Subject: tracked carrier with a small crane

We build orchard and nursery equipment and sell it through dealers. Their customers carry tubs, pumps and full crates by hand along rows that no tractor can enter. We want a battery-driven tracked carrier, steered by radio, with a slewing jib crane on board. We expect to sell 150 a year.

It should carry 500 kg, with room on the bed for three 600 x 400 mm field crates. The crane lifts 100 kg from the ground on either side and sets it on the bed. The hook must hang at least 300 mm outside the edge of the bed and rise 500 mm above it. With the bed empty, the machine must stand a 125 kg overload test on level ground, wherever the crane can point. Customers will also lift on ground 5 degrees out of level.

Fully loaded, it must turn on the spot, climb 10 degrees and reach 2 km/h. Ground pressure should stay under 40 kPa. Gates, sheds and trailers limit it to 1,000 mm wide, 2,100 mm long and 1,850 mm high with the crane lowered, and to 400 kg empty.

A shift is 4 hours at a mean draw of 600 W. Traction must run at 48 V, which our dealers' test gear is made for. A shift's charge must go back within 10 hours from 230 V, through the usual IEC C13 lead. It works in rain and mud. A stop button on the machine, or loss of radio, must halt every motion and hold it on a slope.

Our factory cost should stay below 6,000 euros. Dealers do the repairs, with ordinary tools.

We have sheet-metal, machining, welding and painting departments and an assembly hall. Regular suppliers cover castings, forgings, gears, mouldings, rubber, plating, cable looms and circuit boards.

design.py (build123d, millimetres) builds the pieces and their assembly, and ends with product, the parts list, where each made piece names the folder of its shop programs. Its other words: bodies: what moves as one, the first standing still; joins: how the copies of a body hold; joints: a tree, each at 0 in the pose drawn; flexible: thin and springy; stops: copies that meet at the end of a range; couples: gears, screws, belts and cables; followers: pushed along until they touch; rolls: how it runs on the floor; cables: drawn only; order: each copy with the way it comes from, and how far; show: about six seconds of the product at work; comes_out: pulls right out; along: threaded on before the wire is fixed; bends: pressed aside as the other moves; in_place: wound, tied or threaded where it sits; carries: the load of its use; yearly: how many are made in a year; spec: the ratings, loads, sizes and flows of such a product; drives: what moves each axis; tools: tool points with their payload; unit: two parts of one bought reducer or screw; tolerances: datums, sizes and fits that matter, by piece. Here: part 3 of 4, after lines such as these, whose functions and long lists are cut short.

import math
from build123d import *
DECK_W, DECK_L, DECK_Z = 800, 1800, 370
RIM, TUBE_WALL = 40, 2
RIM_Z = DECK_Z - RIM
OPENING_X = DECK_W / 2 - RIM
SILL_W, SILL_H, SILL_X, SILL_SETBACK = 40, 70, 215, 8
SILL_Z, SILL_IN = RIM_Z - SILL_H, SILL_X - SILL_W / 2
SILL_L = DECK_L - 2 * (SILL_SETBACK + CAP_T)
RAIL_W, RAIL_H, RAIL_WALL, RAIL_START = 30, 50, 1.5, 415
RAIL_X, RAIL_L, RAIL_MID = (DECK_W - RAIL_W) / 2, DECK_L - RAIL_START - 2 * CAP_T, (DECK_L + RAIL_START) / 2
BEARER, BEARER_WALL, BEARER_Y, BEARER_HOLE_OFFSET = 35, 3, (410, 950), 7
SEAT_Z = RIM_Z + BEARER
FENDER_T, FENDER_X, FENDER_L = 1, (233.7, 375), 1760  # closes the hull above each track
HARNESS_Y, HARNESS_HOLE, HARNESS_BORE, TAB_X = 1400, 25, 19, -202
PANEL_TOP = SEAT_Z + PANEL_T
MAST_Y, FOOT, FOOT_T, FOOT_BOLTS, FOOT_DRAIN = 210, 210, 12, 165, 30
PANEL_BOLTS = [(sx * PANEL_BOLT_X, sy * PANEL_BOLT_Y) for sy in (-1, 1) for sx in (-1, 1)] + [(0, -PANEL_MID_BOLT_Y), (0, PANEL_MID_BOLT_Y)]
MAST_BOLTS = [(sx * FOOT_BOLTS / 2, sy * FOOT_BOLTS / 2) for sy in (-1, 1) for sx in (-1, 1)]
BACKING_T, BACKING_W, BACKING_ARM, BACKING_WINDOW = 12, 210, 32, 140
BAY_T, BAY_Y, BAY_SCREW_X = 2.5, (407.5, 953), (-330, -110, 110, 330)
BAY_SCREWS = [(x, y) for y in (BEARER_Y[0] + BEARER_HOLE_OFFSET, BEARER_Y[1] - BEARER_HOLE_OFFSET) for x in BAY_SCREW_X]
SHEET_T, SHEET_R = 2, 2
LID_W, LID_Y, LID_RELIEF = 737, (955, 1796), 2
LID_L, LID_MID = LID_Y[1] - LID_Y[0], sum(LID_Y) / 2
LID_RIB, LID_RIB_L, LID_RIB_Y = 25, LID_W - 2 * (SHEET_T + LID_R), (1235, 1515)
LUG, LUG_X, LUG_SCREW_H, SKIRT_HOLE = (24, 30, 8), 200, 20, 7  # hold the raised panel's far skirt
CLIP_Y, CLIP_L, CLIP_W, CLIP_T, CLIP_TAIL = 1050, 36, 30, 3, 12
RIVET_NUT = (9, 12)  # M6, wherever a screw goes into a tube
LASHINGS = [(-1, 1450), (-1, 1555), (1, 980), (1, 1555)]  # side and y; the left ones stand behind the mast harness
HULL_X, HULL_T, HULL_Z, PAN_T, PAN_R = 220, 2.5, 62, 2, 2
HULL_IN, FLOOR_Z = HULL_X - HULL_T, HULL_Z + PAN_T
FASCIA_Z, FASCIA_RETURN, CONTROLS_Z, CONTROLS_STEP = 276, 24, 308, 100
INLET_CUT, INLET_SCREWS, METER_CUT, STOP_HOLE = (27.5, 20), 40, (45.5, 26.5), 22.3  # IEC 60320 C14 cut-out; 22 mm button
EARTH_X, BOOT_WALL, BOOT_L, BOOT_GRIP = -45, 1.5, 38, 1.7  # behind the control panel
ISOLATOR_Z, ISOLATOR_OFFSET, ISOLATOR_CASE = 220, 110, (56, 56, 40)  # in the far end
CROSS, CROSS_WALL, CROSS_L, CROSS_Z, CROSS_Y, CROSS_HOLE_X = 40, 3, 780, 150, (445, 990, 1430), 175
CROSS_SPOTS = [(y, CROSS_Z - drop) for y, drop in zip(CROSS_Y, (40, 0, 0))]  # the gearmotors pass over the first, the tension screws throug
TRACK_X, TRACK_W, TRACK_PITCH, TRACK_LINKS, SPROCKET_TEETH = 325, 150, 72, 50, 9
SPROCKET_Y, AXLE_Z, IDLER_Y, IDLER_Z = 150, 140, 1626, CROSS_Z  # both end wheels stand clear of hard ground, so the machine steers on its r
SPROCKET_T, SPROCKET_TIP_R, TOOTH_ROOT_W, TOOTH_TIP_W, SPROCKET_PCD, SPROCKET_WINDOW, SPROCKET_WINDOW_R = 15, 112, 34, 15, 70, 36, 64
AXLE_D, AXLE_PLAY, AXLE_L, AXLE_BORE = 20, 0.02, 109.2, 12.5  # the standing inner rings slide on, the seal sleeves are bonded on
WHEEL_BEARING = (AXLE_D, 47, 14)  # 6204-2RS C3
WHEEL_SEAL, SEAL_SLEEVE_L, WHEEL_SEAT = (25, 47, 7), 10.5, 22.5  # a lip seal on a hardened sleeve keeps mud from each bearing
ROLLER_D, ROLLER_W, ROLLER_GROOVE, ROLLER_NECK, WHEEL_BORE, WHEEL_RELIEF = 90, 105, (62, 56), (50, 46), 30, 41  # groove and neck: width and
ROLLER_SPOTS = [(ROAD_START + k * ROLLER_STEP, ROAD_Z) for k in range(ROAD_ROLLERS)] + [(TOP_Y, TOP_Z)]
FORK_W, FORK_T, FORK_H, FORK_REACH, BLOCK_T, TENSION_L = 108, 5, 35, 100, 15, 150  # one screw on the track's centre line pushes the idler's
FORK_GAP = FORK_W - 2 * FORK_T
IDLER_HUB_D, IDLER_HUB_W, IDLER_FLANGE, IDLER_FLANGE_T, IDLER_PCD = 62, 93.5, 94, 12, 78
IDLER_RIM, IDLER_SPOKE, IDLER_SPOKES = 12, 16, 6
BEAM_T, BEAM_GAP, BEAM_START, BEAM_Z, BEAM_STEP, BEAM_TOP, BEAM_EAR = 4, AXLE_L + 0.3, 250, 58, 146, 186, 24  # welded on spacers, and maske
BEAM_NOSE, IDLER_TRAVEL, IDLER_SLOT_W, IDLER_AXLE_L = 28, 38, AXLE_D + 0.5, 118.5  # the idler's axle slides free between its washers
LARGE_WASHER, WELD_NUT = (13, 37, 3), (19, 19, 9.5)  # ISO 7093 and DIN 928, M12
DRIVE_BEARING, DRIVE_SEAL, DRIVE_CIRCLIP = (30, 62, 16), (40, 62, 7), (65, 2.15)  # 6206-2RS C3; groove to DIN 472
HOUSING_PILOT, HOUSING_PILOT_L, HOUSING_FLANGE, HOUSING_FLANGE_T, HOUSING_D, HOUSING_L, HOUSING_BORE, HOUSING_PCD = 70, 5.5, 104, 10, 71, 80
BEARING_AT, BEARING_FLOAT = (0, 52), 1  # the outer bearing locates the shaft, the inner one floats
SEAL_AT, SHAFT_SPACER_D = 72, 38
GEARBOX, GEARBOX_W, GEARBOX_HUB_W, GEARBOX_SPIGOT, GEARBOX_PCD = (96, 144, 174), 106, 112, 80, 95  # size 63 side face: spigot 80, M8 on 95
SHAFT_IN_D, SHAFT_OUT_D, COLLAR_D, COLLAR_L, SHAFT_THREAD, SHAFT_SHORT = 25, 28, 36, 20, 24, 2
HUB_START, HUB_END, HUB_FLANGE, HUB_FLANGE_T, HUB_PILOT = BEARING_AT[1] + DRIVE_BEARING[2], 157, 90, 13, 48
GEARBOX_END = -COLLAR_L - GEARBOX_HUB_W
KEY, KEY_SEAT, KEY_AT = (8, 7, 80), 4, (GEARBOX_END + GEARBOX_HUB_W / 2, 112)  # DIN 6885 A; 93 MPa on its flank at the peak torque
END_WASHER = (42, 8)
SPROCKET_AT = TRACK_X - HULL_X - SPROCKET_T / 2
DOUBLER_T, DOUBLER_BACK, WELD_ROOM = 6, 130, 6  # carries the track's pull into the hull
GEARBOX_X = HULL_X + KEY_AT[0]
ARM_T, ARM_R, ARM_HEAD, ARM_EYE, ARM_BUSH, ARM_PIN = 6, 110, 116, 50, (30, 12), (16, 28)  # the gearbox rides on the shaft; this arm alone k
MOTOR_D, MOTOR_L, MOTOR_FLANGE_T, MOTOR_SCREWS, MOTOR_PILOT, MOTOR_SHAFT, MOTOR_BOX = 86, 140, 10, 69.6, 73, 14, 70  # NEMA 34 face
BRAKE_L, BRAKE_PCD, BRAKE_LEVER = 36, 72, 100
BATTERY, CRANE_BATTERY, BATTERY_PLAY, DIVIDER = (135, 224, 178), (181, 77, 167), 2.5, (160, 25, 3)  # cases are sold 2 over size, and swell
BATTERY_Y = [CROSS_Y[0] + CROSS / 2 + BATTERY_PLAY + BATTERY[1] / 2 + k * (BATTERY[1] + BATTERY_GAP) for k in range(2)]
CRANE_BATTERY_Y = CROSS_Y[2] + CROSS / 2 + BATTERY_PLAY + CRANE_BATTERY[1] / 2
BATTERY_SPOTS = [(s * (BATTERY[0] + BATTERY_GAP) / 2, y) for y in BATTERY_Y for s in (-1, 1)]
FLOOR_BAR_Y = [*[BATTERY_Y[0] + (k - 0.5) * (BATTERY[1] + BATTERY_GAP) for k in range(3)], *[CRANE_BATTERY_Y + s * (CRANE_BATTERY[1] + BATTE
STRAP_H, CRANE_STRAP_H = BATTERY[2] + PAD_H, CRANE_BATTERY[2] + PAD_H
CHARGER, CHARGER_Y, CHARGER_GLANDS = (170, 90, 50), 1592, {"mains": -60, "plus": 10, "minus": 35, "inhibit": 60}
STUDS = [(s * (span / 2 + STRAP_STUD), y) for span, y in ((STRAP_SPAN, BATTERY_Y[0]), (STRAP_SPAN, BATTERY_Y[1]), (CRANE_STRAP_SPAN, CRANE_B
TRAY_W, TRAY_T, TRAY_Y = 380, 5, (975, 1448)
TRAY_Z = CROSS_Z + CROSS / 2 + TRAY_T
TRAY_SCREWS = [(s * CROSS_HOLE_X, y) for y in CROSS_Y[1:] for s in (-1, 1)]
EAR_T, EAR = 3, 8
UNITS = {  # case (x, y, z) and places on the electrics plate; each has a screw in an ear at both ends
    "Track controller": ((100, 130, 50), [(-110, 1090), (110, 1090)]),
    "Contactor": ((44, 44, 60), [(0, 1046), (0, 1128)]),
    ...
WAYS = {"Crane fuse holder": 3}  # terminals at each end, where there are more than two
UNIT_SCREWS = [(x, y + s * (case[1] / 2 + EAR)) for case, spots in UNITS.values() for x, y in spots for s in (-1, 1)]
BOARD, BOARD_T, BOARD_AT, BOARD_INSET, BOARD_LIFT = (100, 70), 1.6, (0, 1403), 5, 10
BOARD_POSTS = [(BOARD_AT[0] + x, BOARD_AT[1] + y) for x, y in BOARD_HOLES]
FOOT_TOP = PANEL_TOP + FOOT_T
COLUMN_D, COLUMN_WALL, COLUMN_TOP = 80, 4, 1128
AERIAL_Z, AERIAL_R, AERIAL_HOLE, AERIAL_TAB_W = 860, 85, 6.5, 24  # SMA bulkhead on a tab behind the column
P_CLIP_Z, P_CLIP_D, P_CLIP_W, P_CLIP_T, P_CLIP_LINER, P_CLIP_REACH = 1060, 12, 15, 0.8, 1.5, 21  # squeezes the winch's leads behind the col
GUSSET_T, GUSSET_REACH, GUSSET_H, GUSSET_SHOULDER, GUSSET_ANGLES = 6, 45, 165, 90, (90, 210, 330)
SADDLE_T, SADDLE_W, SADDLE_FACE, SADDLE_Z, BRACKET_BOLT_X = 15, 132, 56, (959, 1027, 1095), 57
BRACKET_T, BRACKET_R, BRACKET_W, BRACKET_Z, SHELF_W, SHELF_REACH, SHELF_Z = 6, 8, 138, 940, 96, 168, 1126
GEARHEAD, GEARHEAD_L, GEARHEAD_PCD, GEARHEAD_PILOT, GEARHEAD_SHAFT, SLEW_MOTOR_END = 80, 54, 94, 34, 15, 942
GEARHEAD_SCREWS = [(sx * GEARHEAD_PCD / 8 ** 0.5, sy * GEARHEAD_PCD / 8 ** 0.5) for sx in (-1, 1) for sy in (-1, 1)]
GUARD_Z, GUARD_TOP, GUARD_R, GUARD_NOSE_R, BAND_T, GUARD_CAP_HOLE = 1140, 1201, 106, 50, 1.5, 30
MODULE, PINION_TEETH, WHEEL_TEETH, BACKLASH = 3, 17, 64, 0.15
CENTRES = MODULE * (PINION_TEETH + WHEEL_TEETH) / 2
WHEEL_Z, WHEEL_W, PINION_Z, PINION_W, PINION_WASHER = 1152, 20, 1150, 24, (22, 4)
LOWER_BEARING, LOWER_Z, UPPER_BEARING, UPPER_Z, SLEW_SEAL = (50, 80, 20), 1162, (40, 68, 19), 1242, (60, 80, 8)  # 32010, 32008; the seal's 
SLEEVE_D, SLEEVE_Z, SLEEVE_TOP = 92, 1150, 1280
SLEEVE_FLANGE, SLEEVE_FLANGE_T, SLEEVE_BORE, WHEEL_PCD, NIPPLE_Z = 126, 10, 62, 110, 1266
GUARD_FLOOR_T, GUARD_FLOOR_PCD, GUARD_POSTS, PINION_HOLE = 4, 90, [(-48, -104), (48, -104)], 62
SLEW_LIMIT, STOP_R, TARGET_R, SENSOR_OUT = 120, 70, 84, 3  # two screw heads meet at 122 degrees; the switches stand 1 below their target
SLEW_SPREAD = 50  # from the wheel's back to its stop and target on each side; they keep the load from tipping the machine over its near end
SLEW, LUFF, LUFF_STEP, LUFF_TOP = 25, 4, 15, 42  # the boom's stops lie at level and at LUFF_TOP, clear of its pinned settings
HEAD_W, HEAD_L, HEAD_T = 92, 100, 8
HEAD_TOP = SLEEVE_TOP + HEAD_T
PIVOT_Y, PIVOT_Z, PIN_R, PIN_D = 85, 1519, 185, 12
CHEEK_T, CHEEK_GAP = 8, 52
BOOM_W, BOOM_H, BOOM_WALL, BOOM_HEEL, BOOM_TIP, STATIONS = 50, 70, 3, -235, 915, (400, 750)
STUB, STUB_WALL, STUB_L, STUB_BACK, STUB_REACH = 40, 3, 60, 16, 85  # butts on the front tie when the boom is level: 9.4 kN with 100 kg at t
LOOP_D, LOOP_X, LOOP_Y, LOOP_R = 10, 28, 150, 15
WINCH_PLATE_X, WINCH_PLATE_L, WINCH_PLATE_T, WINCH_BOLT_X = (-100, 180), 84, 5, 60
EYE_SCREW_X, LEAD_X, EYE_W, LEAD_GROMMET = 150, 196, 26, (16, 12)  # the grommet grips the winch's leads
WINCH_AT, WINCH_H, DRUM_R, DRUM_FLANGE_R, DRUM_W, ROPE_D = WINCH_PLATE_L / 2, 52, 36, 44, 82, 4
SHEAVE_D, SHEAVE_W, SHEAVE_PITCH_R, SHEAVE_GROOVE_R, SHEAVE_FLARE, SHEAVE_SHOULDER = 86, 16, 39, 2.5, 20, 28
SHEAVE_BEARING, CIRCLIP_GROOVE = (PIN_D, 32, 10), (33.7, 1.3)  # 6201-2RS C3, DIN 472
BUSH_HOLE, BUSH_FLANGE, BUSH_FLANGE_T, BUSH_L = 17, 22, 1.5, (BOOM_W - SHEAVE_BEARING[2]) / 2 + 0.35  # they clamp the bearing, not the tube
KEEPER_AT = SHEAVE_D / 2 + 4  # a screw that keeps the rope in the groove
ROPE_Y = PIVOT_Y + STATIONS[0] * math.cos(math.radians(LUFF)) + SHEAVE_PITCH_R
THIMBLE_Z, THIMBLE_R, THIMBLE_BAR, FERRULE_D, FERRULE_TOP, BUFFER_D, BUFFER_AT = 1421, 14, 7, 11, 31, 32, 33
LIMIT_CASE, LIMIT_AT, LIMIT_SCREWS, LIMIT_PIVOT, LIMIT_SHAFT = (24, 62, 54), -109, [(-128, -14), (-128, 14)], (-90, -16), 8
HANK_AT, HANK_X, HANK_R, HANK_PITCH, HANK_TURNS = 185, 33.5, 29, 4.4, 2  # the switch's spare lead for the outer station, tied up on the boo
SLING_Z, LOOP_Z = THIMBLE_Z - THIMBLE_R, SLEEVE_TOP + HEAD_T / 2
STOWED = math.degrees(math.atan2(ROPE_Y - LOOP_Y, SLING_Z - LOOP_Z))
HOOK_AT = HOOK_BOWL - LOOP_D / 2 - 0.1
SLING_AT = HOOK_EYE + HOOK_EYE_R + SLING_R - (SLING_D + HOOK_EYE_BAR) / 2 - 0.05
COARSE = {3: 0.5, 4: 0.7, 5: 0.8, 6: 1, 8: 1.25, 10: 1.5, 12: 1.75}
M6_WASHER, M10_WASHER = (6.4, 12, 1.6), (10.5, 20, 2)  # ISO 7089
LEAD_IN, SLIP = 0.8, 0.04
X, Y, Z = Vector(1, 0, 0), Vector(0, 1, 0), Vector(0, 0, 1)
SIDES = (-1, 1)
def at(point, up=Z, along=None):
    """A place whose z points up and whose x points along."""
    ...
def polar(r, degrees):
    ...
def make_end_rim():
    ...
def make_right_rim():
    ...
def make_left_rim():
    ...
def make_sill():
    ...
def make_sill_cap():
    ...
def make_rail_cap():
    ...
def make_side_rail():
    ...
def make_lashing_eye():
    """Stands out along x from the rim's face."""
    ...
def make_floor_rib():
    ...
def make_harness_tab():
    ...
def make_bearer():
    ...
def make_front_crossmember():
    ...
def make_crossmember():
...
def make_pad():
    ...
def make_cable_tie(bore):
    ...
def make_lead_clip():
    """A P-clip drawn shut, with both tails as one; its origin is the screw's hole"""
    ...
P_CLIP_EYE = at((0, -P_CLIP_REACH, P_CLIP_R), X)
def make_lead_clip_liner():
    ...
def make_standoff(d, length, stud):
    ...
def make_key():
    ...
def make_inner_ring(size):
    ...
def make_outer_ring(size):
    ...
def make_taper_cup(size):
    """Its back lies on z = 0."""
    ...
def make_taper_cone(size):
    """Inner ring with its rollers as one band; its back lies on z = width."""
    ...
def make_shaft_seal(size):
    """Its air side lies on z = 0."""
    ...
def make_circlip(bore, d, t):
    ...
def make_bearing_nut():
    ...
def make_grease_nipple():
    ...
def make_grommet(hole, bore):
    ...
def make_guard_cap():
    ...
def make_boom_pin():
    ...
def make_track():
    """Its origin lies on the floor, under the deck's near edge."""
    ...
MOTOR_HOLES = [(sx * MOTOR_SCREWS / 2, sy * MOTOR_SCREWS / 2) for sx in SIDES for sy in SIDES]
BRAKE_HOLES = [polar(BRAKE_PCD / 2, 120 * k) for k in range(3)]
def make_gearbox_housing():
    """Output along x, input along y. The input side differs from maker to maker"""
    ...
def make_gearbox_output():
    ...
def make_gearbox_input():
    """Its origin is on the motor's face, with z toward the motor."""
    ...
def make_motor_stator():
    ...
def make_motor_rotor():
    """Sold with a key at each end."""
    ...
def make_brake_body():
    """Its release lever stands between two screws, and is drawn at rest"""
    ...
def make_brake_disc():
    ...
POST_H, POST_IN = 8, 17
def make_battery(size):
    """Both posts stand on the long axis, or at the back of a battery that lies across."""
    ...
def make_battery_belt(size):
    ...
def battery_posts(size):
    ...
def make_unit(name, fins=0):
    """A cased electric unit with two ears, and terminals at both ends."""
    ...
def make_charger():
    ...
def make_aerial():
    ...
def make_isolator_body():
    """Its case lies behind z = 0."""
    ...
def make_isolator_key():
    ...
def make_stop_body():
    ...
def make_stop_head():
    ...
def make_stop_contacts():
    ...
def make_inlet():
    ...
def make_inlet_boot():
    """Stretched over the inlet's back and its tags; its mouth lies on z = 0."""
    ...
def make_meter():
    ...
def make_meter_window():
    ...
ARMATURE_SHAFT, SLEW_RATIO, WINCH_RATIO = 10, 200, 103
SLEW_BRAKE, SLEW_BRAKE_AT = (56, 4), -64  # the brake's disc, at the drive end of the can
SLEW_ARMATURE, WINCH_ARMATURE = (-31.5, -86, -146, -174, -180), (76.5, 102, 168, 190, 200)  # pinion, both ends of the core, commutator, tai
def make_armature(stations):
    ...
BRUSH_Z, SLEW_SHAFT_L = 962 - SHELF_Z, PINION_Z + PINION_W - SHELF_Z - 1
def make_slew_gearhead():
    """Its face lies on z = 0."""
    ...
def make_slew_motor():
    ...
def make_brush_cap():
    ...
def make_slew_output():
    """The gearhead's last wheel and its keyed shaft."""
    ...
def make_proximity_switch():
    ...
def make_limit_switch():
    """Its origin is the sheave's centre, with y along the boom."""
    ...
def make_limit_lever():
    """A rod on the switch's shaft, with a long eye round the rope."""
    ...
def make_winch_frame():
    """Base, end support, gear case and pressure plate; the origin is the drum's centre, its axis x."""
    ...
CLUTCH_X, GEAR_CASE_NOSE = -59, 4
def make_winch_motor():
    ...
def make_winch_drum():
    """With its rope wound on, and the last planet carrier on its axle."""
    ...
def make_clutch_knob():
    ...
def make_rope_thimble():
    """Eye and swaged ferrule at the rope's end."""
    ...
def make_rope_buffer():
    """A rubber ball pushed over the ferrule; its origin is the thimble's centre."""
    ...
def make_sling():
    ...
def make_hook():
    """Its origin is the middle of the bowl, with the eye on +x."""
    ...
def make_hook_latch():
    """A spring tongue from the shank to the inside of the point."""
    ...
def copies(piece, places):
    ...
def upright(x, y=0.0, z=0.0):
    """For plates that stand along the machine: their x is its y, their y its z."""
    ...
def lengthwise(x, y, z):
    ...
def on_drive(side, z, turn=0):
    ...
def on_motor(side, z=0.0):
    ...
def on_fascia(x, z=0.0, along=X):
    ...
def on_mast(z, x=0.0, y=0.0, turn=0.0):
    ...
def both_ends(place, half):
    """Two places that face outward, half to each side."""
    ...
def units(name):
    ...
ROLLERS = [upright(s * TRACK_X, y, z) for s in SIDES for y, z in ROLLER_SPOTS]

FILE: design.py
IDLERS = [upright(s * TRACK_X, IDLER_Y, IDLER_Z) for s in SIDES]
WHEEL_FACES = [end for places, w in ((ROLLERS, ROLLER_W), (IDLERS, IDLER_HUB_W)) for p in places for end in both_ends(p, w / 2)]

WHEEL_BEARINGS = [face * Pos(0, 0, -WHEEL_SEAT) for face in WHEEL_FACES]
AXLE_ENDS = [both_ends(p, half)[::1 if p.position.X > 0 else -1] for places, half in ((ROLLERS, BEAM_GAP / 2 + BEAM_T), (IDLERS, IDLER_AXLE_L / 2)) for p in places]  # inboard, outboard
ROLLER_ENDS, IDLER_ENDS = AXLE_ENDS[:len(ROLLERS)], AXLE_ENDS[len(ROLLERS):]
BLOCKS = [at((s * TRACK_X, IDLER_Y - FORK_REACH, IDLER_Z), -Y) for s in SIDES]
TENSION_SEATS = [end for s in SIDES for end in both_ends(at((s * TRACK_X, CROSS_Y[2], IDLER_Z), Y), CROSS / 2)]
ARM_X = GEARBOX_X + GEARBOX_W / 2
SHAFT_ENDS = [place for s in SIDES for place in (on_drive(s, HUB_END), on_drive(s, GEARBOX_END) * Rot(180, 0, 0))]
BRAKES = [on_motor(s, MOTOR_L) * Rot(0, 0, -120 * (s < 0)) for s in SIDES]  # both levers lean up and inward, under the bay floor's edge
DRIVE_BEARINGS = [on_drive(s, z) for s in SIDES for z in BEARING_AT]
RIVET_NUTS = [(s * RAIL_X, CLIP_Y, DECK_Z + RAIL_H) for s in SIDES] + [(x, y, SEAT_Z) for x, y in BAY_SCREWS] + [(x, y, TRAY_Z - TRAY_T) for x, y in TRAY_SCREWS]
WASHER_T, FLIP = 2.5, Rot(180, 0, 0)
PAN = lengthwise(0, DECK_L / 2, HULL_Z)
AERIAL = on_mast(AERIAL_Z, 0, AERIAL_R)
INLET, EARTH = on_fascia(-CONTROLS_STEP), on_fascia(EARTH_X, -SHEET_T, -X) * FLIP
ISOLATOR = PAN * on_pan_end(1, ISOLATOR_Z) * Pos(ISOLATOR_OFFSET, 0, -PAN_T)
HEAD = on_mast(0, turn=SLEW)
SLEEVE_TURN, PINION_TURN = SLEW - 90, -90 - SLEW * WHEEL_TEETH / PINION_TEETH
BOOM = HEAD * Location((0, PIVOT_Y, PIVOT_Z), (LUFF, 0, 0))
WINCH_PLATE = BOOM * Pos(0, WINCH_AT, BOOM_H / 2)
WINCH = WINCH_PLATE * Pos(0, 0, WINCH_PLATE_T + WINCH_H)
STATION = BOOM * Pos(0, STATIONS[0], 0)
SHEAVE = STATION * upright(0)
BUSHES, KEEPER = both_ends(SHEAVE, SHEAVE_BEARING[2] / 2), both_ends(SHEAVE * Pos(KEEPER_AT, 0), BOOM_W / 2)
CHEEK_OUT = CHEEK_GAP / 2 + CHEEK_T
TO_EYE = Vector(0, *polar(1, 90 - STOWED))
HOOK = HEAD * at(Vector(0, LOOP_Y, LOOP_Z) + TO_EYE * HOOK_AT, X, TO_EYE)
THIMBLE = HEAD * Pos(0, ROPE_Y, THIMBLE_Z)
GEARMOTOR = on_mast(SHELF_Z, 0, -CENTRES)

MAST_TAB = at((0, MAST_Y + COLUMN_D / 2, P_CLIP_Z - P_CLIP_REACH + LUG_SCREW_H), Y)
LEAD_CLIP = MAST_TAB * Pos(0, LUG_SCREW_H, LUG[2])

# The winch's two leads and that of its limit switch hang in a loop, 850 long from clip to grommet, which stays slack at both ends of the slew:
# body, point and heading. It swings back toward the deck
LEAD_D, LEADS_HELD = 6.4, (LEAD_CLIP * P_CLIP_EYE).position
SLACK_LOOP = [("frame", (-66, 282, 950), (0.15, -0.35, 1)), ("frame", (-55, 268, 1020), (0.2, -0.1, 1)), *[("frame", LEADS_HELD + X * s * P_CLIP_W, X) for s in SIDES],
              ("frame", (55, 297, 1053), (0.55, 1, -0.3)), ("slew", (81, 375, 1027), (0.5, 1, -0.4)), ("slew", (121, 426, 1009), (1, 1, 0)), ("slew", (169, 464, 1034), (0.9, 0.7, 1)),
              ("slew", (192, 481, 1078), (0.35, 0.2, 1)), ("slew", (201, 486, 1138), (-0.05, 0, 1)),
              ("slew", (159, 466, 1273), (-0.35, -0.2, 1)), ("slew", (144, 454, 1325), (-0.25, -0.25, 1)), ("boom", (128, 423, 1441), (-0.1, -0.25, 1))]
TIED = (5, 8, 10)  # the ties' tails are cut short
TOP_TIE, HANK_TIE = WINCH * Pos(LEAD_X, 0, -100), BOOM * at((HANK_X, HANK_AT, HANK_R), Y, Z)


def round_leads(point, heading):
    run = Vector(heading).normalized()
    return at(point, run, Y - run * run.Y)


if __name__ == "__main__":
    washer = make_ring(13, 24, WASHER_T)
    assembly = Compound(children=[
        PAN * make_hull_pan(),  # Hull pan-1
        *copies(make_hull_side(), [upright(x, DECK_L / 2, HULL_Z) for x in (-HULL_X, HULL_IN)]),  # Hull side
        *copies(make_drive_doubler(), [upright(x, SPROCKET_Y, AXLE_Z) for x in (-HULL_IN, HULL_IN - DOUBLER_T)]),  # Drive doubler
        *copies(make_torque_pin(), [at((s * HULL_IN, SPROCKET_Y + ARM_R, AXLE_Z), X * -s) for s in SIDES]),  # Torque pin
        Pos(0, *CROSS_SPOTS[0]) * make_front_crossmember(),  # Front crossmember-1
        *copies(make_crossmember(), [Pos(0, y, z) for y, z in CROSS_SPOTS[1:]]),  # Crossmember
        *copies(make_sill(), [lengthwise(s * SILL_X, DECK_L / 2, SILL_Z + SILL_H / 2) for s in SIDES]),  # Sill
        *copies(make_sill_cap(), [at((s * SILL_X, DECK_L / 2 + e * SILL_L / 2, SILL_Z + SILL_H / 2), Y * e) for e in SIDES for s in SIDES]),  # Sill cap
        at((0, SILL_SETBACK, CONTROLS_Z), Y, Z) * make_control_panel(),  # Control panel-1
        *copies(make_beam_plate(), [upright(s * TRACK_X + x, IDLER_Y, IDLER_Z) for s in SIDES for x in (-BEAM_GAP / 2 - BEAM_T, BEAM_GAP / 2)]),  # Beam plate
        *copies(make_beam_web(), [lengthwise(s * TRACK_X, IDLER_Y, BEAM_TOP) for s in SIDES]),  # Beam web
        *copies(make_fender(), [at((s * sum(FENDER_X) / 2, DECK_L / 2, RIM_Z - FENDER_T), Z, X * s) for s in SIDES]),  # Fender
        *copies(make_end_rim(), [at((0, DECK_L / 2 + e * (DECK_L - RIM) / 2, RIM_Z + RIM / 2), Z, X * -e) for e in SIDES]),  # End rim
        at((-OPENING_X - RIM / 2, DECK_L / 2, RIM_Z + RIM / 2), Z, -Y) * make_left_rim(),  # Left rim-1
        lengthwise(OPENING_X + RIM / 2, DECK_L / 2, RIM_Z + RIM / 2) * make_right_rim(),  # Right rim-1
        *copies(make_bearer(), [at((0, y, RIM_Z + BEARER / 2), Z, X * way) for y, way in zip(BEARER_Y, (1, -1))]),  # Bearer
        on_mast(SEAT_Z - BACKING_T) * make_backing_plate(),  # Backing plate-1
        *copies(make_side_rail(), [lengthwise(s * RAIL_X, RAIL_MID, DECK_Z + RAIL_H / 2) for s in SIDES]),  # Side rail
        *copies(make_ring(6, *RIVET_NUT), [Pos(x, y, z - RIVET_NUT[1]) for x, y, z in RIVET_NUTS]),  # Rivet nut
        upright(TAB_X, HARNESS_Y, RIM_Z + RIM / 2) * make_harness_tab(),  # Harness tab-1
        *copies(make_lashing_eye(), [at((s * DECK_W / 2, y, RIM_Z + RIM / 2), Y, X * s) for s, y in LASHINGS]),  # Lashing eye
        *copies(make_rail_cap(), [at((s * RAIL_X, RAIL_MID + e * RAIL_L / 2, DECK_Z + RAIL_H / 2), Y * e) for e in SIDES for s in SIDES]),  # Rail cap
        on_mast(SEAT_Z) * make_crane_panel(),  # Crane panel-1
        on_mast(SEAT_Z) * make_panel_seal(),  # Panel seal-1
        *copies(washer, [on_mast(PANEL_TOP, x, y) for x, y in PANEL_BOLTS] + [on_mast(FOOT_TOP, x, y) for x, y in MAST_BOLTS]),  # Deck washer
        *copies(make_hex_bolt(12, 20), [on_mast(PANEL_TOP + WASHER_T, x, y) for x, y in PANEL_BOLTS]),  # Panel bolt
        Pos(0, sum(BAY_Y) / 2, SEAT_Z) * make_bay_floor(),  # Bay floor-1
        Pos(0, sum(BAY_Y) / 2, RIM_Z + BEARER / 2) * make_floor_rib(),  # Floor rib-1
        *copies(make_button_screw(6, 16), [Pos(x, y, SEAT_Z + BAY_T) for x, y in BAY_SCREWS]),  # Bay screw
        Pos(0, BAY_Y[1], SEAT_Z) * make_skirt_seal(),  # Skirt seal-1
        at((0, LID_MID, DECK_Z + RAIL_H), -Z, -X) * make_raised_panel(),  # Raised panel-1
        *copies(make_panel_rib(), [Pos(0, y, DECK_Z + RAIL_H - SHEET_T - LID_RIB / 2) for y in LID_RIB_Y]),  # Panel rib
        *copies(make_panel_lug(), [at((s * LUG_X, LID_Y[1] - SHEET_T, DECK_Z), -Y) for s in SIDES]),  # Panel lug
        *copies(make_button_screw(6, 10), [at((s * LUG_X, LID_Y[1], DECK_Z + LUG_SCREW_H), Y) for s in SIDES]),  # Skirt screw
        *copies(make_panel_clip(), [at((s * RAIL_X, CLIP_Y, DECK_Z + RAIL_H), Z, X * -s) for s in SIDES]),  # Panel clip
        *copies(make_hex_bolt(6, 16), [Pos(s * RAIL_X, CLIP_Y, DECK_Z + RAIL_H + CLIP_T) for s in SIDES]),  # Clip screw

        *copies(make_track(), [Pos(s * TRACK_X, 0, 0) for s in SIDES]),  # Rubber track
        *copies(make_roller(), ROLLERS),  # Roller
        *copies(make_idler_hub(), IDLERS),  # Idler hub
        *copies(make_idler(), [p * Pos(0, 0, -SPROCKET_T / 2) for p in IDLERS]),  # Idler
        *copies(make_cap_screw(6, 25), [p * Pos(x, y, SPROCKET_T / 2) for p in IDLERS for x, y in IDLER_SCREWS]),  # Idler screw
        *copies(make_axle(), ROLLERS),  # Axle
        *copies(make_idler_axle(), IDLERS),  # Idler axle
        *copies(make_inner_ring(WHEEL_BEARING), WHEEL_BEARINGS),  # Wheel bearing inner ring
        *copies(make_outer_ring(WHEEL_BEARING), WHEEL_BEARINGS),  # Wheel bearing outer ring
        *copies(spacer(AXLE_D, WHEEL_SEAL[0], SEAL_SLEEVE_L), [p * Pos(0, 0, WHEEL_BEARING[2]) for p in WHEEL_BEARINGS]),  # Seal sleeve
        *copies(make_shaft_seal(WHEEL_SEAL), [face * Pos(0, 0, -LEAD_IN) * FLIP for face in WHEEL_FACES]),  # Wheel seal
        *copies(washer, [outboard for inboard, outboard in ROLLER_ENDS]),  # Axle washer
        *copies(make_hex_bolt(12, 130), [outboard * Pos(0, 0, WASHER_T) for inboard, outboard in ROLLER_ENDS]),  # Axle bolt
        *copies(make_weld_nut(), [inboard for inboard, outboard in ROLLER_ENDS]),  # Axle nut
        *copies(make_ring(*LARGE_WASHER), [end for ends in IDLER_ENDS for end in ends]),  # Idler washer
        *copies(make_hex_bolt(12, 140), [outboard * Pos(0, 0, LARGE_WASHER[2]) for inboard, outboard in IDLER_ENDS]),  # Idler bolt
        *copies(make_lock_nut(12), [inboard * Pos(0, 0, LARGE_WASHER[2]) for inboard, outboard in IDLER_ENDS]),  # Idler nut
        *copies(make_tension_block(), BLOCKS),  # Tension block
        *copies(make_fork_leg(), [p * Pos(0, 0, z) for p in IDLERS for z in (-FORK_W / 2, FORK_GAP / 2)]),  # Fork leg
        *copies(make_tension_screw(), [p * Pos(0, 0, TENSION_L) for p in BLOCKS]),  # Tension screw
        *copies(make_nut(12, 6), [p * Pos(0, 0, BLOCK_T) for p in BLOCKS]),  # Tension lock nut
        *copies(make_ring(*LARGE_WASHER), TENSION_SEATS),  # Tension washer
        *copies(make_nut(12), [p * Pos(0, 0, LARGE_WASHER[2]) for p in TENSION_SEATS]),  # Tension nut

        *copies(make_bearing_housing(), [on_drive(s, 0) for s in SIDES]),  # Bearing housing
        *copies(make_cap_screw(8, 20), [on_drive(s, HOUSING_FLANGE_T) * Pos(x, y) for s in SIDES for x, y in HOUSING_SCREWS]),  # Housing screw
        *copies(make_inner_ring(DRIVE_BEARING), DRIVE_BEARINGS),  # Drive bearing inner ring
        *copies(make_outer_ring(DRIVE_BEARING), DRIVE_BEARINGS),  # Drive bearing outer ring
        *copies(make_shaft_spacer(), [on_drive(s, BEARING_AT[0] + DRIVE_BEARING[2]) for s in SIDES]),  # Shaft spacer
        *copies(make_circlip(54, DRIVE_CIRCLIP[0], 2), [on_drive(s, HUB_START) for s in SIDES]),  # Drive circlip
        *copies(make_shaft_seal(DRIVE_SEAL), [on_drive(s, SEAL_AT + DRIVE_SEAL[2]) * FLIP for s in SIDES]),  # Drive seal
        *copies(make_drive_shaft(), [on_drive(s, 0) for s in SIDES]),  # Drive shaft
        *copies(make_key(), [on_drive(s, z) * at((d / 2 - KEY_SEAT, 0, 0), X, Z) for s in SIDES for z, d in zip(KEY_AT, (SHAFT_IN_D, SHAFT_OUT_D))]),  # Key
        *copies(make_sprocket_hub(), [on_drive(s, 0) for s in SIDES]),  # Sprocket hub
        *copies(make_end_washer(), SHAFT_ENDS),  # End washer
        *copies(make_hex_bolt(10, 30), [p * Pos(0, 0, END_WASHER[1]) for p in SHAFT_ENDS]),  # End bolt
        *copies(make_sprocket(), [on_drive(s, SPROCKET_AT) for s in SIDES]),  # Sprocket
        *copies(make_cap_screw(10, 30), [on_drive(s, SPROCKET_AT + SPROCKET_T, 45 + 90 * k) * Pos(SPROCKET_PCD / 2, 0) for s in SIDES for k in range(4)]),  # Sprocket screw
        *copies(make_gearbox_housing(), [Pos(s * GEARBOX_X, SPROCKET_Y, AXLE_Z) for s in SIDES]),  # Gearbox housing
        *copies(make_gearbox_output(), [on_drive(s, GEARBOX_X - HULL_X) for s in SIDES]),  # Gearbox output
        *copies(make_gearbox_input(), [on_motor(s) for s in SIDES]),  # Gearbox input
        *copies(make_torque_arm(), [upright(x, SPROCKET_Y, AXLE_Z) for x in (-ARM_X - ARM_T, ARM_X)]),  # Torque arm
        *copies(make_button_screw(8, 16), [on_drive(s, ARM_X + ARM_T - HULL_X) * Pos(x, y) for s in SIDES for x, y in ARM_SCREWS]),  # Arm screw
        *copies(make_arm_bush(), [at((s * (ARM_X + ARM_T / 2), SPROCKET_Y + ARM_R, AXLE_Z), X * s) for s in SIDES]),  # Arm bush
        *copies(make_motor_stator(), [on_motor(s) for s in SIDES]),  # Track motor stator
        *copies(make_motor_rotor(), [on_motor(s) for s in SIDES]),  # Track motor rotor
        *copies(make_cap_screw(6, 20), [on_motor(s, MOTOR_FLANGE_T) * Pos(x, y) for s in SIDES for x, y in MOTOR_HOLES]),  # Motor screw
        *copies(make_brake_body(), BRAKES),  # Brake body
        *copies(make_brake_disc(), [on_motor(s, MOTOR_L) for s in SIDES]),  # Brake disc
        *copies(make_cap_screw(4, 45), [on_motor(s, MOTOR_L + BRAKE_L) * Pos(x, y) for s in SIDES for x, y in BRAKE_HOLES]),  # Brake screw

        *copies(make_battery(BATTERY), [Pos(x, y, FLOOR_Z) for x, y in BATTERY_SPOTS]),  # Traction battery
        Pos(0, CRANE_BATTERY_Y, FLOOR_Z) * make_battery(CRANE_BATTERY),  # Crane battery-1
        *copies(make_battery_belt(BATTERY), [Pos(x, y, FLOOR_Z) for x, y in BATTERY_SPOTS]),  # Battery belt
        Pos(0, CRANE_BATTERY_Y, FLOOR_Z) * make_battery_belt(CRANE_BATTERY),  # Crane battery belt-1
        *copies(make_battery_strap(), [Pos(0, y, FLOOR_Z + STRAP_H + SHEET_T) * FLIP for y in BATTERY_Y]),  # Battery strap
        Pos(0, CRANE_BATTERY_Y, FLOOR_Z + CRANE_STRAP_H + SHEET_T) * FLIP * make_crane_battery_strap(),  # Crane battery strap-1
        *copies(make_pad(), [Pos(x, y, FLOOR_Z + STRAP_H) for x, y in BATTERY_SPOTS] + [Pos(0, CRANE_BATTERY_Y, FLOOR_Z + CRANE_STRAP_H)]),  # Battery pad
        *copies(make_battery_divider(), [upright(-DIVIDER[2] / 2, y, FLOOR_Z) for y in BATTERY_Y]),  # Battery divider
        *copies(make_floor_bar(), [at((0, y + DIVIDER[2] / 2, FLOOR_Z), -Y) for y in FLOOR_BAR_Y]),  # Floor bar
        *copies(make_stud(), [Pos(x, y, HULL_Z) for x, y in STUDS]),  # Strap stud
        *copies(make_ring(*M6_WASHER), [Pos(x, y, FLOOR_Z + SHEET_T) for x, y in STUDS]),  # Strap washer
        *copies(make_lock_nut(6), [Pos(x, y, FLOOR_Z + SHEET_T + M6_WASHER[2]) for x, y in STUDS]),  # Strap nut
        Pos(0, CHARGER_Y, FLOOR_Z) * make_charger(),  # Charger-1
        Pos(0, TRAY_MID, TRAY_Z - TRAY_T) * make_electrics_plate(),  # Electrics plate-1
        *copies(make_button_screw(6, 16), [Pos(x, y, TRAY_Z) for x, y in TRAY_SCREWS]),  # Plate screw
        *copies(make_unit("Track controller", 7), units("Track controller")),  # Track controller
        *copies(make_unit("Contactor"), units("Contactor")),  # Contactor
        *copies(make_unit("Fuse holder"), units("Fuse holder")),  # Fuse holder
        *copies(make_unit("Small fuse holder"), units("Small fuse holder")),  # Small fuse holder
        *copies(make_unit("Crane fuse holder"), units("Crane fuse holder")),  # Crane fuse holder
        *copies(make_unit("Load limiter"), units("Load limiter")),  # Load limiter
        *copies(make_unit("Slew driver", 5), units("Slew driver")),  # Slew driver
        *copies(make_unit("Converter", 5), units("Converter")),  # Converter
        *copies(make_unit("Winch contactor"), units("Winch contactor")),  # Winch contactor
        *copies(make_unit("Receiver"), units("Receiver")),  # Receiver
        *copies(make_button_screw(5, 8), [Pos(x, y, TRAY_Z + EAR_T) for x, y in UNIT_SCREWS]),  # Unit screw
        *copies(make_standoff(3, BOARD_LIFT, 4), [Pos(x, y, TRAY_Z) for x, y in BOARD_POSTS]),  # Board standoff
        Pos(*BOARD_AT, TRAY_Z + BOARD_LIFT) * make_relay_board(),  # Relay board-1
        *copies(make_cap_screw(3, 6), [Pos(x, y, TRAY_Z + BOARD_LIFT + BOARD_T) for x, y in BOARD_POSTS]),  # Board screw
        ISOLATOR * make_isolator_body(),  # Isolator body-1
        ISOLATOR * Pos(0, 0, PAN_T) * make_ring(22, 29, 6),  # Isolator nut-1
        ISOLATOR * make_isolator_key(),  # Isolator key-1
        *copies(make_grommet(HARNESS_HOLE, HARNESS_BORE), [at((x, HARNESS_Y, RIM_Z + RIM / 2), X * s) for x, s in ((-DECK_W / 2, -1), (-OPENING_X, 1), (TAB_X, -1))]),  # Grommet
        at((TAB_X + 10, HARNESS_Y, RIM_Z + RIM / 2), X) * make_cable_tie(HARNESS_BORE - 1.6),  # Harness tie-1
        on_fascia(CONTROLS_STEP) * make_stop_body(),  # Emergency stop body-1
        on_fascia(CONTROLS_STEP) * make_stop_head(),  # Emergency stop head-1
        on_fascia(CONTROLS_STEP, -SHEET_T) * FLIP * make_ring(22, 29, 6),  # Emergency stop nut-1
        on_fascia(CONTROLS_STEP) * make_stop_contacts(),  # Emergency stop contacts-1
        on_fascia(0) * make_meter(),  # Battery meter-1
        on_fascia(0) * make_meter_window(),  # Battery meter window-1
        INLET * make_inlet(),  # Charging inlet-1
        *copies(make_countersunk_screw(), [on_fascia(s * INLET_SCREWS / 2 - CONTROLS_STEP, 3) for s in SIDES]),  # Inlet screw
        *copies(make_nut(3), [on_fascia(s * INLET_SCREWS / 2 - CONTROLS_STEP, -SHEET_T) * FLIP for s in SIDES]),  # Inlet nut
        INLET * Pos(0, 0, -SHEET_T) * make_inlet_boot(),  # Inlet boot-1
        EARTH * make_earth_stud(),  # Earth stud-1
        EARTH * Pos(0, 0, TAG_T) * make_earth_tag(),  # Earth tag-1
        EARTH * Pos(0, 0, 2 * TAG_T) * make_nut(5),  # Earth nut-1

        on_mast(PANEL_TOP) * make_mast_foot(),  # Mast foot-1
        on_mast(FOOT_TOP) * make_column(),  # Column-1
        *copies(make_gusset(), [on_mast(FOOT_TOP, turn=a) * at((COLUMN_D / 2, GUSSET_T / 2, 0), -Y) for a in GUSSET_ANGLES]),  # Gusset
        *copies(make_saddle(), [on_mast(z - SADDLE_T / 2) for z in SADDLE_Z]),  # Saddle
        MAST_TAB * make_panel_lug(),  # Mast tab-1
        LEAD_CLIP * make_lead_clip(),  # Lead clip-1
        LEAD_CLIP * P_CLIP_EYE * make_lead_clip_liner(),  # Lead clip liner-1
        LEAD_CLIP * Pos(0, 0, 2 * P_CLIP_T) * make_button_screw(6, 8),  # Lead clip screw, thread lock-1
        on_mast(AERIAL_Z - SHEET_T) * make_aerial_tab(),  # Aerial tab-1
        AERIAL * make_aerial(),  # Aerial-1
        AERIAL * Pos(0, 0, -SHEET_T) * FLIP * make_nut(6, 3),  # Aerial nut-1
        on_mast(GUARD_Z) * make_spindle(),  # Spindle-1
        *copies(make_hex_bolt(12, 35), [on_mast(FOOT_TOP + WASHER_T, x, y) for x, y in MAST_BOLTS]),  # Mast bolt
        on_mast(GUARD_Z) * make_guard_floor(),  # Guard floor-1
        *copies(make_button_screw(6, 16), [on_mast(GUARD_Z + GUARD_FLOOR_T, x, y) for x, y in GUARD_FLOOR_SCREWS]),  # Guard floor screw

        *copies(make_cap_screw(6, 12), [on_mast(GUARD_Z + GUARD_FLOOR_T, 0, STOP_R), *[on_mast(WHEEL_Z, turn=SLEEVE_TURN + s * SLEW_SPREAD) * Pos(STOP_R, 0) * FLIP for s in SIDES]]),  # Slew stop screw
        on_mast(GUARD_Z, 0, STOP_R) * FLIP * make_lock_nut(6),  # Slew stop nut-1
        *copies(make_hex_bolt(6, 12), [on_mast(WHEEL_Z, turn=SLEEVE_TURN + s * SLEW_SPREAD) * Pos(TARGET_R, 0) * FLIP for s in SIDES]),  # Limit target screw
        *copies(make_proximity_switch(), [on_mast(GUARD_Z + GUARD_FLOOR_T + SENSOR_OUT, x, y) for x, y in SENSOR_SPOTS]),  # Slew limit switch
        *copies(make_nut(8, 4), [on_mast(GUARD_Z, x, y) * FLIP for x, y in SENSOR_SPOTS]),  # Switch nut
        *copies(make_standoff(6, BAND_H - GUARD_FLOOR_T, 8), [on_mast(GUARD_Z + GUARD_FLOOR_T, x, y) for x, y in GUARD_POSTS]),  # Guard post
        *copies(make_nut(6, 3), [on_mast(GUARD_Z, x, y) * FLIP for x, y in GUARD_POSTS]),  # Post nut
        on_mast(GUARD_Z) * make_guard_band(),  # Guard band-1
        on_mast(GUARD_Z + BAND_H) * make_guard_lid(),  # Guard lid-1
        *copies(make_button_screw(6, 12), [on_mast(GUARD_TOP, x, y) for x, y in GUARD_POSTS]),  # Guard screw
        on_mast(GUARD_TOP, 0, -CENTRES) * make_guard_cap(),  # Guard cap-1
        at((0, MAST_Y - SADDLE_FACE, SHELF_Z + BRACKET_T), -Y, -Z) * make_motor_bracket(),  # Motor bracket-1
        *copies(make_button_screw(8, 20), [at((s * BRACKET_BOLT_X, MAST_Y - SADDLE_FACE - BRACKET_T, z), -Y) for z in SADDLE_Z for s in SIDES]),  # Bracket screw
        GEARMOTOR * make_slew_gearhead(),  # Slew gearhead-1
        GEARMOTOR * make_slew_motor(),  # Slew motor-1
        GEARMOTOR * make_armature(SLEW_ARMATURE),  # Slew motor rotor-1
        GEARMOTOR * Pos(0, 0, SLEW_BRAKE_AT) * make_ring(ARMATURE_SHAFT, *SLEW_BRAKE),  # Slew brake disc-1
        *copies(make_brush_cap(), [GEARMOTOR * at((0, s * GEARHEAD / 2, BRUSH_Z), Y * s) for s in SIDES]),  # Brush cap
        GEARMOTOR * Rot(0, 0, PINION_TURN) * make_slew_output(),  # Slew gearmotor shaft-1
        *copies(make_ring(*M6_WASHER), [GEARMOTOR * Pos(x, y, BRACKET_T) for x, y in GEARHEAD_SCREWS]),  # Gearhead washer
        *copies(make_hex_bolt(6, 20), [GEARMOTOR * Pos(x, y, BRACKET_T + M6_WASHER[2]) for x, y in GEARHEAD_SCREWS]),  # Gearhead screw
        on_mast(PINION_Z, 0, -CENTRES, PINION_TURN) * make_slew_pinion(),  # Slew pinion-1
        on_mast(PINION_Z + PINION_W, 0, -CENTRES) * make_pinion_washer(),  # Pinion washer-1
        on_mast(PINION_Z + PINION_W + PINION_WASHER[1], 0, -CENTRES) * make_hex_bolt(5, 16),  # Pinion screw-1
        on_mast(SLEEVE_Z, turn=SLEEVE_TURN) * make_sleeve(),  # Sleeve-1
        on_mast(WHEEL_Z, turn=SLEEVE_TURN) * make_slew_wheel(),  # Slew wheel-1
        *copies(make_cap_screw(8, 25), [on_mast(WHEEL_Z + WHEEL_W + SLEEVE_FLANGE_T, turn=SLEEVE_TURN + 30 + 60 * k) * Pos(WHEEL_PCD / 2, 0) for k in range(6)]),  # Wheel screw
        on_mast(LOWER_Z + LOWER_BEARING[2]) * FLIP * make_taper_cup(LOWER_BEARING),  # Lower bearing cup-1
        on_mast(LOWER_Z + LOWER_BEARING[2]) * FLIP * make_taper_cone(LOWER_BEARING),  # Lower bearing cone-1
        on_mast(UPPER_Z) * make_taper_cup(UPPER_BEARING),  # Upper bearing cup-1
        on_mast(UPPER_Z) * make_taper_cone(UPPER_BEARING),  # Upper bearing cone-1
        on_mast(SLEEVE_Z + 1 + SLEW_SEAL[2]) * FLIP * make_shaft_seal(SLEW_SEAL),  # Slew seal-1
        on_mast(UPPER_Z + UPPER_BEARING[2]) * make_bearing_nut(),  # Bearing nut-1
        on_mast(NIPPLE_Z, turn=SLEEVE_TURN) * at((SLEEVE_D / 2, 0, 0), X) * make_grease_nipple(),  # Grease nipple-1

        HEAD * Pos(0, 0, SLEEVE_TOP) * make_head_flange(),  # Head flange-1
        *copies(make_cheek(), [HEAD * upright(x, 0, HEAD_TOP) for x in (-CHEEK_OUT, CHEEK_GAP / 2)]),  # Cheek
        *copies(make_cheek_tie(), [HEAD * upright(0, y, HEAD_TOP + z) for y, z in TIES]),  # Cheek tie
        HEAD * Pos(0, HEAD_L / 2, LOOP_Z) * make_stowing_loop(),  # Stowing loop-1
        *copies(make_cap_screw(8, 20), [HEAD * Pos(x, y, HEAD_TOP) for x, y in HEAD_SCREWS]),  # Head screw
        BOOM * lengthwise(0, 0, 0) * make_boom(),  # Boom-1
        BOOM * at((0, STUB / 2 - STUB_BACK, -BOOM_H / 2), Y, -Z) * make_boom_stub(),  # Boom stub-1
        *copies(make_ring(6, *RIVET_NUT), [BOOM * upright(BOOM_W / 2 - RIVET_NUT[1], y, z) for y, z in LIMIT_NUTS]),  # Boom rivet nut
        STATION * make_limit_switch(),  # Hoist limit switch-1
        STATION * make_limit_lever(),  # Hoist limit lever-1
        *copies(make_cap_screw(6, 35), [STATION * upright(BOOM_W / 2 + LIMIT_CASE[0], y, z) for y, z in LIMIT_SCREWS]),  # Limit screw
        BOOM * at(X * -CHEEK_OUT, -X) * make_shoulder_screw(),  # Pivot bolt-1
        BOOM * upright(CHEEK_OUT) * make_ring(PIN_D + 0.1, 18, 1.5),  # Pivot shim-1
        BOOM * upright(PIVOT_GRIP - CHEEK_OUT) * make_ring(*M10_WASHER),  # Pivot washer-1
        BOOM * upright(PIVOT_GRIP - CHEEK_OUT + M10_WASHER[2]) * make_lock_nut(10),  # Pivot nut-1
        BOOM * upright(CHEEK_OUT, -PIN_R) * make_boom_pin(),  # Boom pin-1
        WINCH_PLATE * make_winch_plate(),  # Winch plate-1
        WINCH * make_winch_frame(),  # Winch frame-1
        WINCH * upright(0) * make_winch_motor(),  # Winch motor-1
        WINCH * upright(0) * make_armature(WINCH_ARMATURE),  # Winch motor rotor-1
        WINCH * upright(0) * make_winch_drum(),  # Winch drum-1
        WINCH * Pos(CLUTCH_X, 0, 26) * make_clutch_knob(),  # Winch clutch knob-1
        *copies(make_hex_bolt(8, 20), [WINCH_PLATE * Pos(s * WINCH_BOLT_X, 0) * FLIP for s in SIDES]),  # Winch bolt
        WINCH_PLATE * Pos(EYE_SCREW_X, 0, WINCH_PLATE_T) * make_lead_eye(),  # Lead eye-1
        WINCH_PLATE * Pos(LEAD_X, 0, WINCH_PLATE_T + SHEET_T) * make_grommet(*LEAD_GROMMET),  # Lead grommet-1
        WINCH_PLATE * Pos(EYE_SCREW_X, 0, WINCH_PLATE_T + SHEET_T) * make_button_screw(6, 16),  # Lead eye screw-1
        WINCH_PLATE * Pos(EYE_SCREW_X, 0) * FLIP * make_lock_nut(6),  # Lead eye nut-1
        SHEAVE * make_sheave(),  # Sheave-1
        SHEAVE * Pos(0, 0, -SHEAVE_BEARING[2] / 2) * make_inner_ring(SHEAVE_BEARING),  # Sheave bearing inner ring-1
        SHEAVE * Pos(0, 0, -SHEAVE_BEARING[2] / 2) * make_outer_ring(SHEAVE_BEARING),  # Sheave bearing outer ring-1
        SHEAVE * Pos(0, 0, SHEAVE_BEARING[2] / 2) * make_circlip(27.6, CIRCLIP_GROOVE[0], 1.2),  # Sheave circlip-1
        *copies(make_sheave_bush(), BUSHES),  # Sheave bush
        BUSHES[0] * Pos(0, 0, BUSH_L + BUSH_FLANGE_T) * make_hex_bolt(12, 70),  # Sheave bolt-1
        BUSHES[1] * Pos(0, 0, BUSH_L + BUSH_FLANGE_T) * make_lock_nut(12),  # Sheave nut-1
        KEEPER[0] * make_button_screw(6, 60),  # Rope keeper-1
        KEEPER[1] * make_lock_nut(6),  # Rope keeper nut-1
        THIMBLE * make_rope_thimble(),  # Rope thimble-1
        THIMBLE * make_rope_buffer(),  # Rope buffer-1
        *copies(make_cable_tie(2 * LEAD_D + 0.4), [round_leads(*SLACK_LOOP[k][1:]) for k in TIED] + [TOP_TIE, HANK_TIE]),  # Cable tie
        HOOK * Pos(SLING_AT, 0) * make_sling(),  # Sling-1
        HOOK * make_hook(),  # Hook-1
        HOOK * make_hook_latch(),  # Hook latch-1
    ])


# Product

def c(name, *numbers):
    return [f"{name}-{n}" for n in numbers or (1,)]


def every(name, count):
    return c(name, *range(1, count + 1))


def share(name, k, each):
    """The k-th lot of each copies."""
    return c(name, *range((k - 1) * each + 1, k * each + 1))


def xyz(v):
    return [round(n, 3) for n in Vector(v)]


def spot(place, x=0.0, y=0.0, z=0.0):
    return xyz((place * Pos(x, y, z)).position)


def way(place, x=0.0, y=0.0, z=0.0):
    return xyz(Vector(spot(place, 1000 * x, 1000 * y, 1000 * z)).sub(place.position) / 1000)


def made(material, finish, *names):
    return {n: {"folder": n.lower().replace(" ", "_"), "material": material, "finish": finish} for n in names}


def unit(name, material, *parts):
    """The parts of one bought unit, as (piece, finish, grams, threads ...)."""
    return {n: {"bought": name, "material": material, "finish": finish, "grams": grams, **({"threads": threads} if threads else {})} for n, finish, grams, *threads in parts}


def standard(finish, **sizes):
    """Standard parts; screws that have no lock nut are set with thread lock."""
    return {n.replace("_", " "): {"bought": size, "finish": finish} for n, size in sizes.items()}


def thread(d, start, end, male=False, pitch=None):
    return {"male": male, "d": d, "pitch": pitch or COARSE[d], "from": xyz(start), "to": xyz(end)}


def held(*seats, flanks=(), shoulders=()):
    """Round seats, as (band, diameter, z), that are turned to a band about their drawn size; points on the flanks of keyways, and on shoulders."""
    return {"general": "ISO 2768-mK", "features": [{"at": [-d / 2, 0, z], "size": band, "ra": 0.8} for band, d, z in seats]
            + [{"at": list(point), "place": band} for points, band in ((flanks, 0.02), (shoulders, 0.05)) for point in points]}


def joined(how, *pairs):
    return [[a, b, how] for a, b in pairs]


def hinge(name, on, point, axis, **more):
    return {"name": name, "type": "hinge", "on": on, "moves": name, "at": xyz(point), "axis": xyz(axis), **more}


def put(names, source=Z, travel=60):
    return {"put": names, "from": xyz(source), "travel": travel}


def steered(names, *moves):
    return {"put": names, "path": [xyz(m) for m in moves]}


def group(name, first, *steps):
    return {"group": name, "steps": [{"put": first}, *steps]}


def lead(d, finish, *stops):
    """A cable through (point, direction) on the frame, or (body, point, direction)."""
    return {"d": d, "finish": finish, "through": [[s[0] if len(s) > 2 else "frame", xyz(s[-2]), xyz(Vector(s[-1]).normalized())] for s in stops]}


def jumper(d, finish, a, b, lift=0):
    """A lead that arches from one upright terminal to another."""
    a, b = Vector(a), Vector(b)
    across = Vector(b.X - a.X, b.Y - a.Y, 0)
    top = max(a.Z, b.Z) + (lift or min(across.length / 2, 55))
    if across.length < 130:
        return lead(d, finish, (a, Z), (((a.X + b.X) / 2, (a.Y + b.Y) / 2, top), across), (b, -Z))
    step = across.normalized() * 55
    return lead(d, finish, (a, Z), ((a.X + step.X, a.Y + step.Y, top), across), ((b.X - step.X, b.Y - step.Y, top), across), (b, -Z))


def terminal(name, k, sx, sy):
    (w, length, h), (x, y) = UNITS[name][0], UNITS[name][1][k - 1]
    return Vector(x + sx * w * (1 - 1 / WAYS.get(name, 2)) / 2, y + sy * (length / 2 - 8), TRAY_Z + h + POST_H)


def post(k, end):
    size, (x, y) = (BATTERY, BATTERY_SPOTS[k - 1]) if k else (CRANE_BATTERY, (0, CRANE_BATTERY_Y))
    px, py = battery_posts(size)[end > 0]
    return Vector(x + px, y + py, FLOOR_Z + size[2] + POST_H)


def gland(name):
    return Vector(CHARGER_GLANDS[name], CHARGER_Y, FLOOR_Z + CHARGER[2] + POST_H)


# Middles of the relay board's plugs; no two have the same number of ways and pitch
BOARD_PLUGS = {"power": (-32, -27), "coils": (-17, -27), "stop": (3, -27), "winch": (25, -27), "radio": (-28, 27), "slew": (0, 27), "hoist": (27, 27)}
PLUG_H = 9


def plug(name):
    return Vector(BOARD_AT[0] + BOARD_PLUGS[name][0], BOARD_AT[1] + BOARD_PLUGS[name][1], TRAY_Z + BOARD_LIFT + BOARD_T + PLUG_H)


def forward(d, finish, start, x, z, *rest):
    """A lead from the electrics plate along the hull to the crane end."""
    return lead(d, finish, (start, Z), ((start.X + (x - start.X) * 0.3, start.Y - 60, z), (x - start.X, -250, 0)), ((x, min(start.Y - 220, 900), z), -Y), ((x, 520, z), -Y), *rest)


def to_isolator(start, sx, sy):
    end = Vector(spot(ISOLATOR, sx * ISOLATOR_CASE[0] / 4, sy * ISOLATOR_CASE[1] / 4, -ISOLATOR_CASE[2] - POST_H))
    z = 290 + 5 * sy
    return lead(7, RED, (start, Z), ((start.X - 10, start.Y + 60, z), (-0.2, 1, 0)), ((end.X, 1520, z), Y), (end, way(ISOLATOR, z=1)))


def up_the_mast(d, start, dy, dz, *rest):
    """A lead from the electrics plate out through the left rim and across to the mast."""
    y, z = HARNESS_Y + dy, RIM_Z + RIM / 2 + dz
    return lead(d, "black rubber", (start, Z), ((TAB_X + 15, y, z), -X), ((TAB_X - 20, y, z), -X), ((-OPENING_X + 5, y, z), -X), ((-DECK_W / 2 - 5, y, z), -X),
                ((-436 + dz, y - 16, z + 36), (0, -0.6, 1)), ((-385, 1270 + dy, 460 + 1.5 * dz), (0.45, -1, 0.45)), ((-278, 900, 616 + 2 * dz), (0.25, -1, 0.4)),
                ((-206, 620, 737 + 2 * dz), (0.27, -1, 0.44)), ((-132, 370, 852 + 2 * dz), (0.35, -1, 0.5)), *rest)


def hank():
    """The turns of the limit switch's spare lead, by quarters, from the top of the outermost."""
    middle = BOOM * Pos(HANK_X, HANK_AT, 0)
    return [("boom", spot(middle, HANK_PITCH * (HANK_TURNS / 2 - k / 4), *polar(HANK_R, 90 - 90 * k)), way(BOOM, 0, *polar(1, -90 * k))) for k in range(4 * HANK_TURNS + 1)]


S235, S355, NAVY, DECK_BLUE, BLACK, ORANGE, ZINC = "mild steel S235", "structural steel S355", "#16223f paint", "#1f3a6e paint", "#141414 paint", "#f2622a paint", "zinc steel"
RED, DARK, GREY = "red rubber", "black rubber", "grey rubber"
HANDS = (("left", -1, 1), ("right", 1, 2))
WHEELS = [f"roller {k}" for k in range(1, len(ROLLERS) + 1)] + ["left idler", "right idler"]
WHEEL_COPIES = every("Roller", len(ROLLERS)) + every("Idler", 2)
WHEEL_HUBS = every("Roller", len(ROLLERS)) + every("Idler hub", 2)
WHEEL_AXLES = every("Axle", len(ROLLERS)) + every("Idler axle", 2)
CROSSMEMBERS = ["Front crossmember-1", *every("Crossmember", 2)]
BATTERIES, BATTERY_BELTS = [*every("Traction battery", 4), "Crane battery-1"], [*every("Battery belt", 4), "Crane battery belt-1"]
TOP_ROLLERS = (len(ROLLER_SPOTS), len(ROLLERS))
BOOM_X, BOOM_UP = Vector(way(BOOM, x=1)), Vector(way(BOOM, z=1))
ROPE_PER_DEGREE, HOIST = math.radians(DRUM_R), (-20, 960)  # from the limit switch to the floor
WORKING = {"sling": round(STOWED, 1), "slew": 90 - SLEW}  # hook hanging plumb, out over the left side


def paid_out(rope):
    return {"winch": round(rope / ROPE_PER_DEGREE), "sheave": round(math.degrees(rope / SHEAVE_PITCH_R))}


def rollers_of(k):
    return list(range((k - 1) * len(ROLLER_SPOTS) + 1, k * len(ROLLER_SPOTS) + 1))


def wheel_steps(k, *between):
    """Bearing, seal and sleeve go into one end of a wheel, then into the other; each sleeve is bonded to the axle, against its inner ring."""
    first, second = [[put(c("Wheel bearing inner ring", n) + c("Wheel bearing outer ring", n), end, 30), put(c("Wheel seal", n), end, 15), put(c("Seal sleeve", n), end, 15)]
                     for n, end in ((2 * k - 1, -X), (2 * k, X))]
    return [*first, *between, *second]


def beam_steps(hand, s, k):
    inner, outer = k + 1, 3 * k - 2
    return [group(f"{hand} inner beam", c("Beam plate", inner), put(c("Axle nut", *rollers_of(k)), X * -s, 15)), put([f"@{hand} inner beam"], X * s, 170),
            put(c("Beam plate", outer), X * s, 170), put(c("Beam web", k))]


def side_steps(hand, s, k):
    out, idler = X * s, len(ROLLERS) + k
    return [
        group(f"{hand} idler", c("Idler hub", k), *wheel_steps(idler), put(c("Idler", k), X), put(share("Idler screw", k, IDLER_SPOKES), X),
              group(f"{hand} fork", c("Tension block", k), put(c("Fork leg", 2 * k - 1), -X), put(c("Fork leg", 2 * k), X)), put([f"@{hand} fork"], -Y, 120), put(c("Idler axle", k), X, 130),
              put(c("Idler washer", 2 * k - 1), -out, 10), put(c("Idler washer", 2 * k), out, 10), put(c("Idler bolt", k), out, 145), put(c("Idler nut", k), -out, 22),
              put(c("Tension screw", k), -Y, 20), *[put(names, -Y, TENSION_L) for names in (c("Tension lock nut", k), c("Tension nut", 2 * k), c("Tension washer", 2 * k))]),
        put([f"@{hand} idler"], Y, 300), *[steered(c(name, 2 * k - 1), Y * -40, Z * -120) for name in ("Tension washer", "Tension nut")],
        group(f"{hand} cartridge", c("Drive shaft", k), put(c("Drive bearing inner ring", 2 * k - 1) + c("Drive bearing outer ring", 2 * k - 1), out, 170), put(c("Shaft spacer", k), out, 150),
              put(c("Bearing housing", k), out, 170), put(c("Drive bearing inner ring", 2 * k) + c("Drive bearing outer ring", 2 * k), out, 110), put(c("Drive circlip", k), out, 100),
              put(c("Key", 2 * k - 1), -Y, 80), steered(c("Key", 2 * k), Y * -5, out * 100), put(c("Drive seal", k), out, 100)),
        put([f"@{hand} cartridge"], out, 320), put(share("Housing screw", k, 4), out, 200), put(c("Sprocket hub", k), out, 120), put(c("End washer", 2 * k - 1), out, 50), put(c("End bolt", 2 * k - 1), out),
        put(c("Sprocket", k), out, 90), put(share("Sprocket screw", k, 4), out, 40),
        # The rollers follow the sprocket, whose teeth reach between the first one's flanges
        *[step for n in rollers_of(k) for step in (group(f"roller {n}", c("Roller", n), *wheel_steps(n, put(c("Axle", n), X, 120))),
                                                   steered([f"@roller {n}"], Z * 75, out * 160) if n in TOP_ROLLERS else put([f"@roller {n}"], -Z, 90))],
        put(c("Axle washer", *rollers_of(k)), out, 10), put(c("Axle bolt", *rollers_of(k)), out, 145),
        # The gearmotor comes through the bay and slides onto shaft and pin; it comes off the same way, with the track in place
        group(f"{hand} gearmotor", c("Gearbox housing", k) + c("Gearbox output", k) + c("Gearbox input", k), put(c("Torque arm", k), out), put(share("Arm screw", k, 4), out), put(c("Arm bush", k), out),
              put(c("Track motor stator", k) + c("Track motor rotor", k), Y), put(share("Motor screw", k, 4), Y, 30), put(c("Brake body", k) + c("Brake disc", k), Y, 30), put(share("Brake screw", k, 3), Y, 50)),
        steered([f"@{hand} gearmotor"], out * -122, Y * 100, Z * 70, Y * 320, Z * 260),
        *[steered(c(name, 2 * k), out * -50, Z * 60, Y * 450, Z * 250) for name in ("End washer", "End bolt")],
        {"put": c("Rubber track", k), "in_place": "wound"},  # endless: levered on from the side with the idler slid back, then tensioned
    ]


product = {
    "name": "Tracked carrier robot with slewing jib crane",
    "yearly": 150,
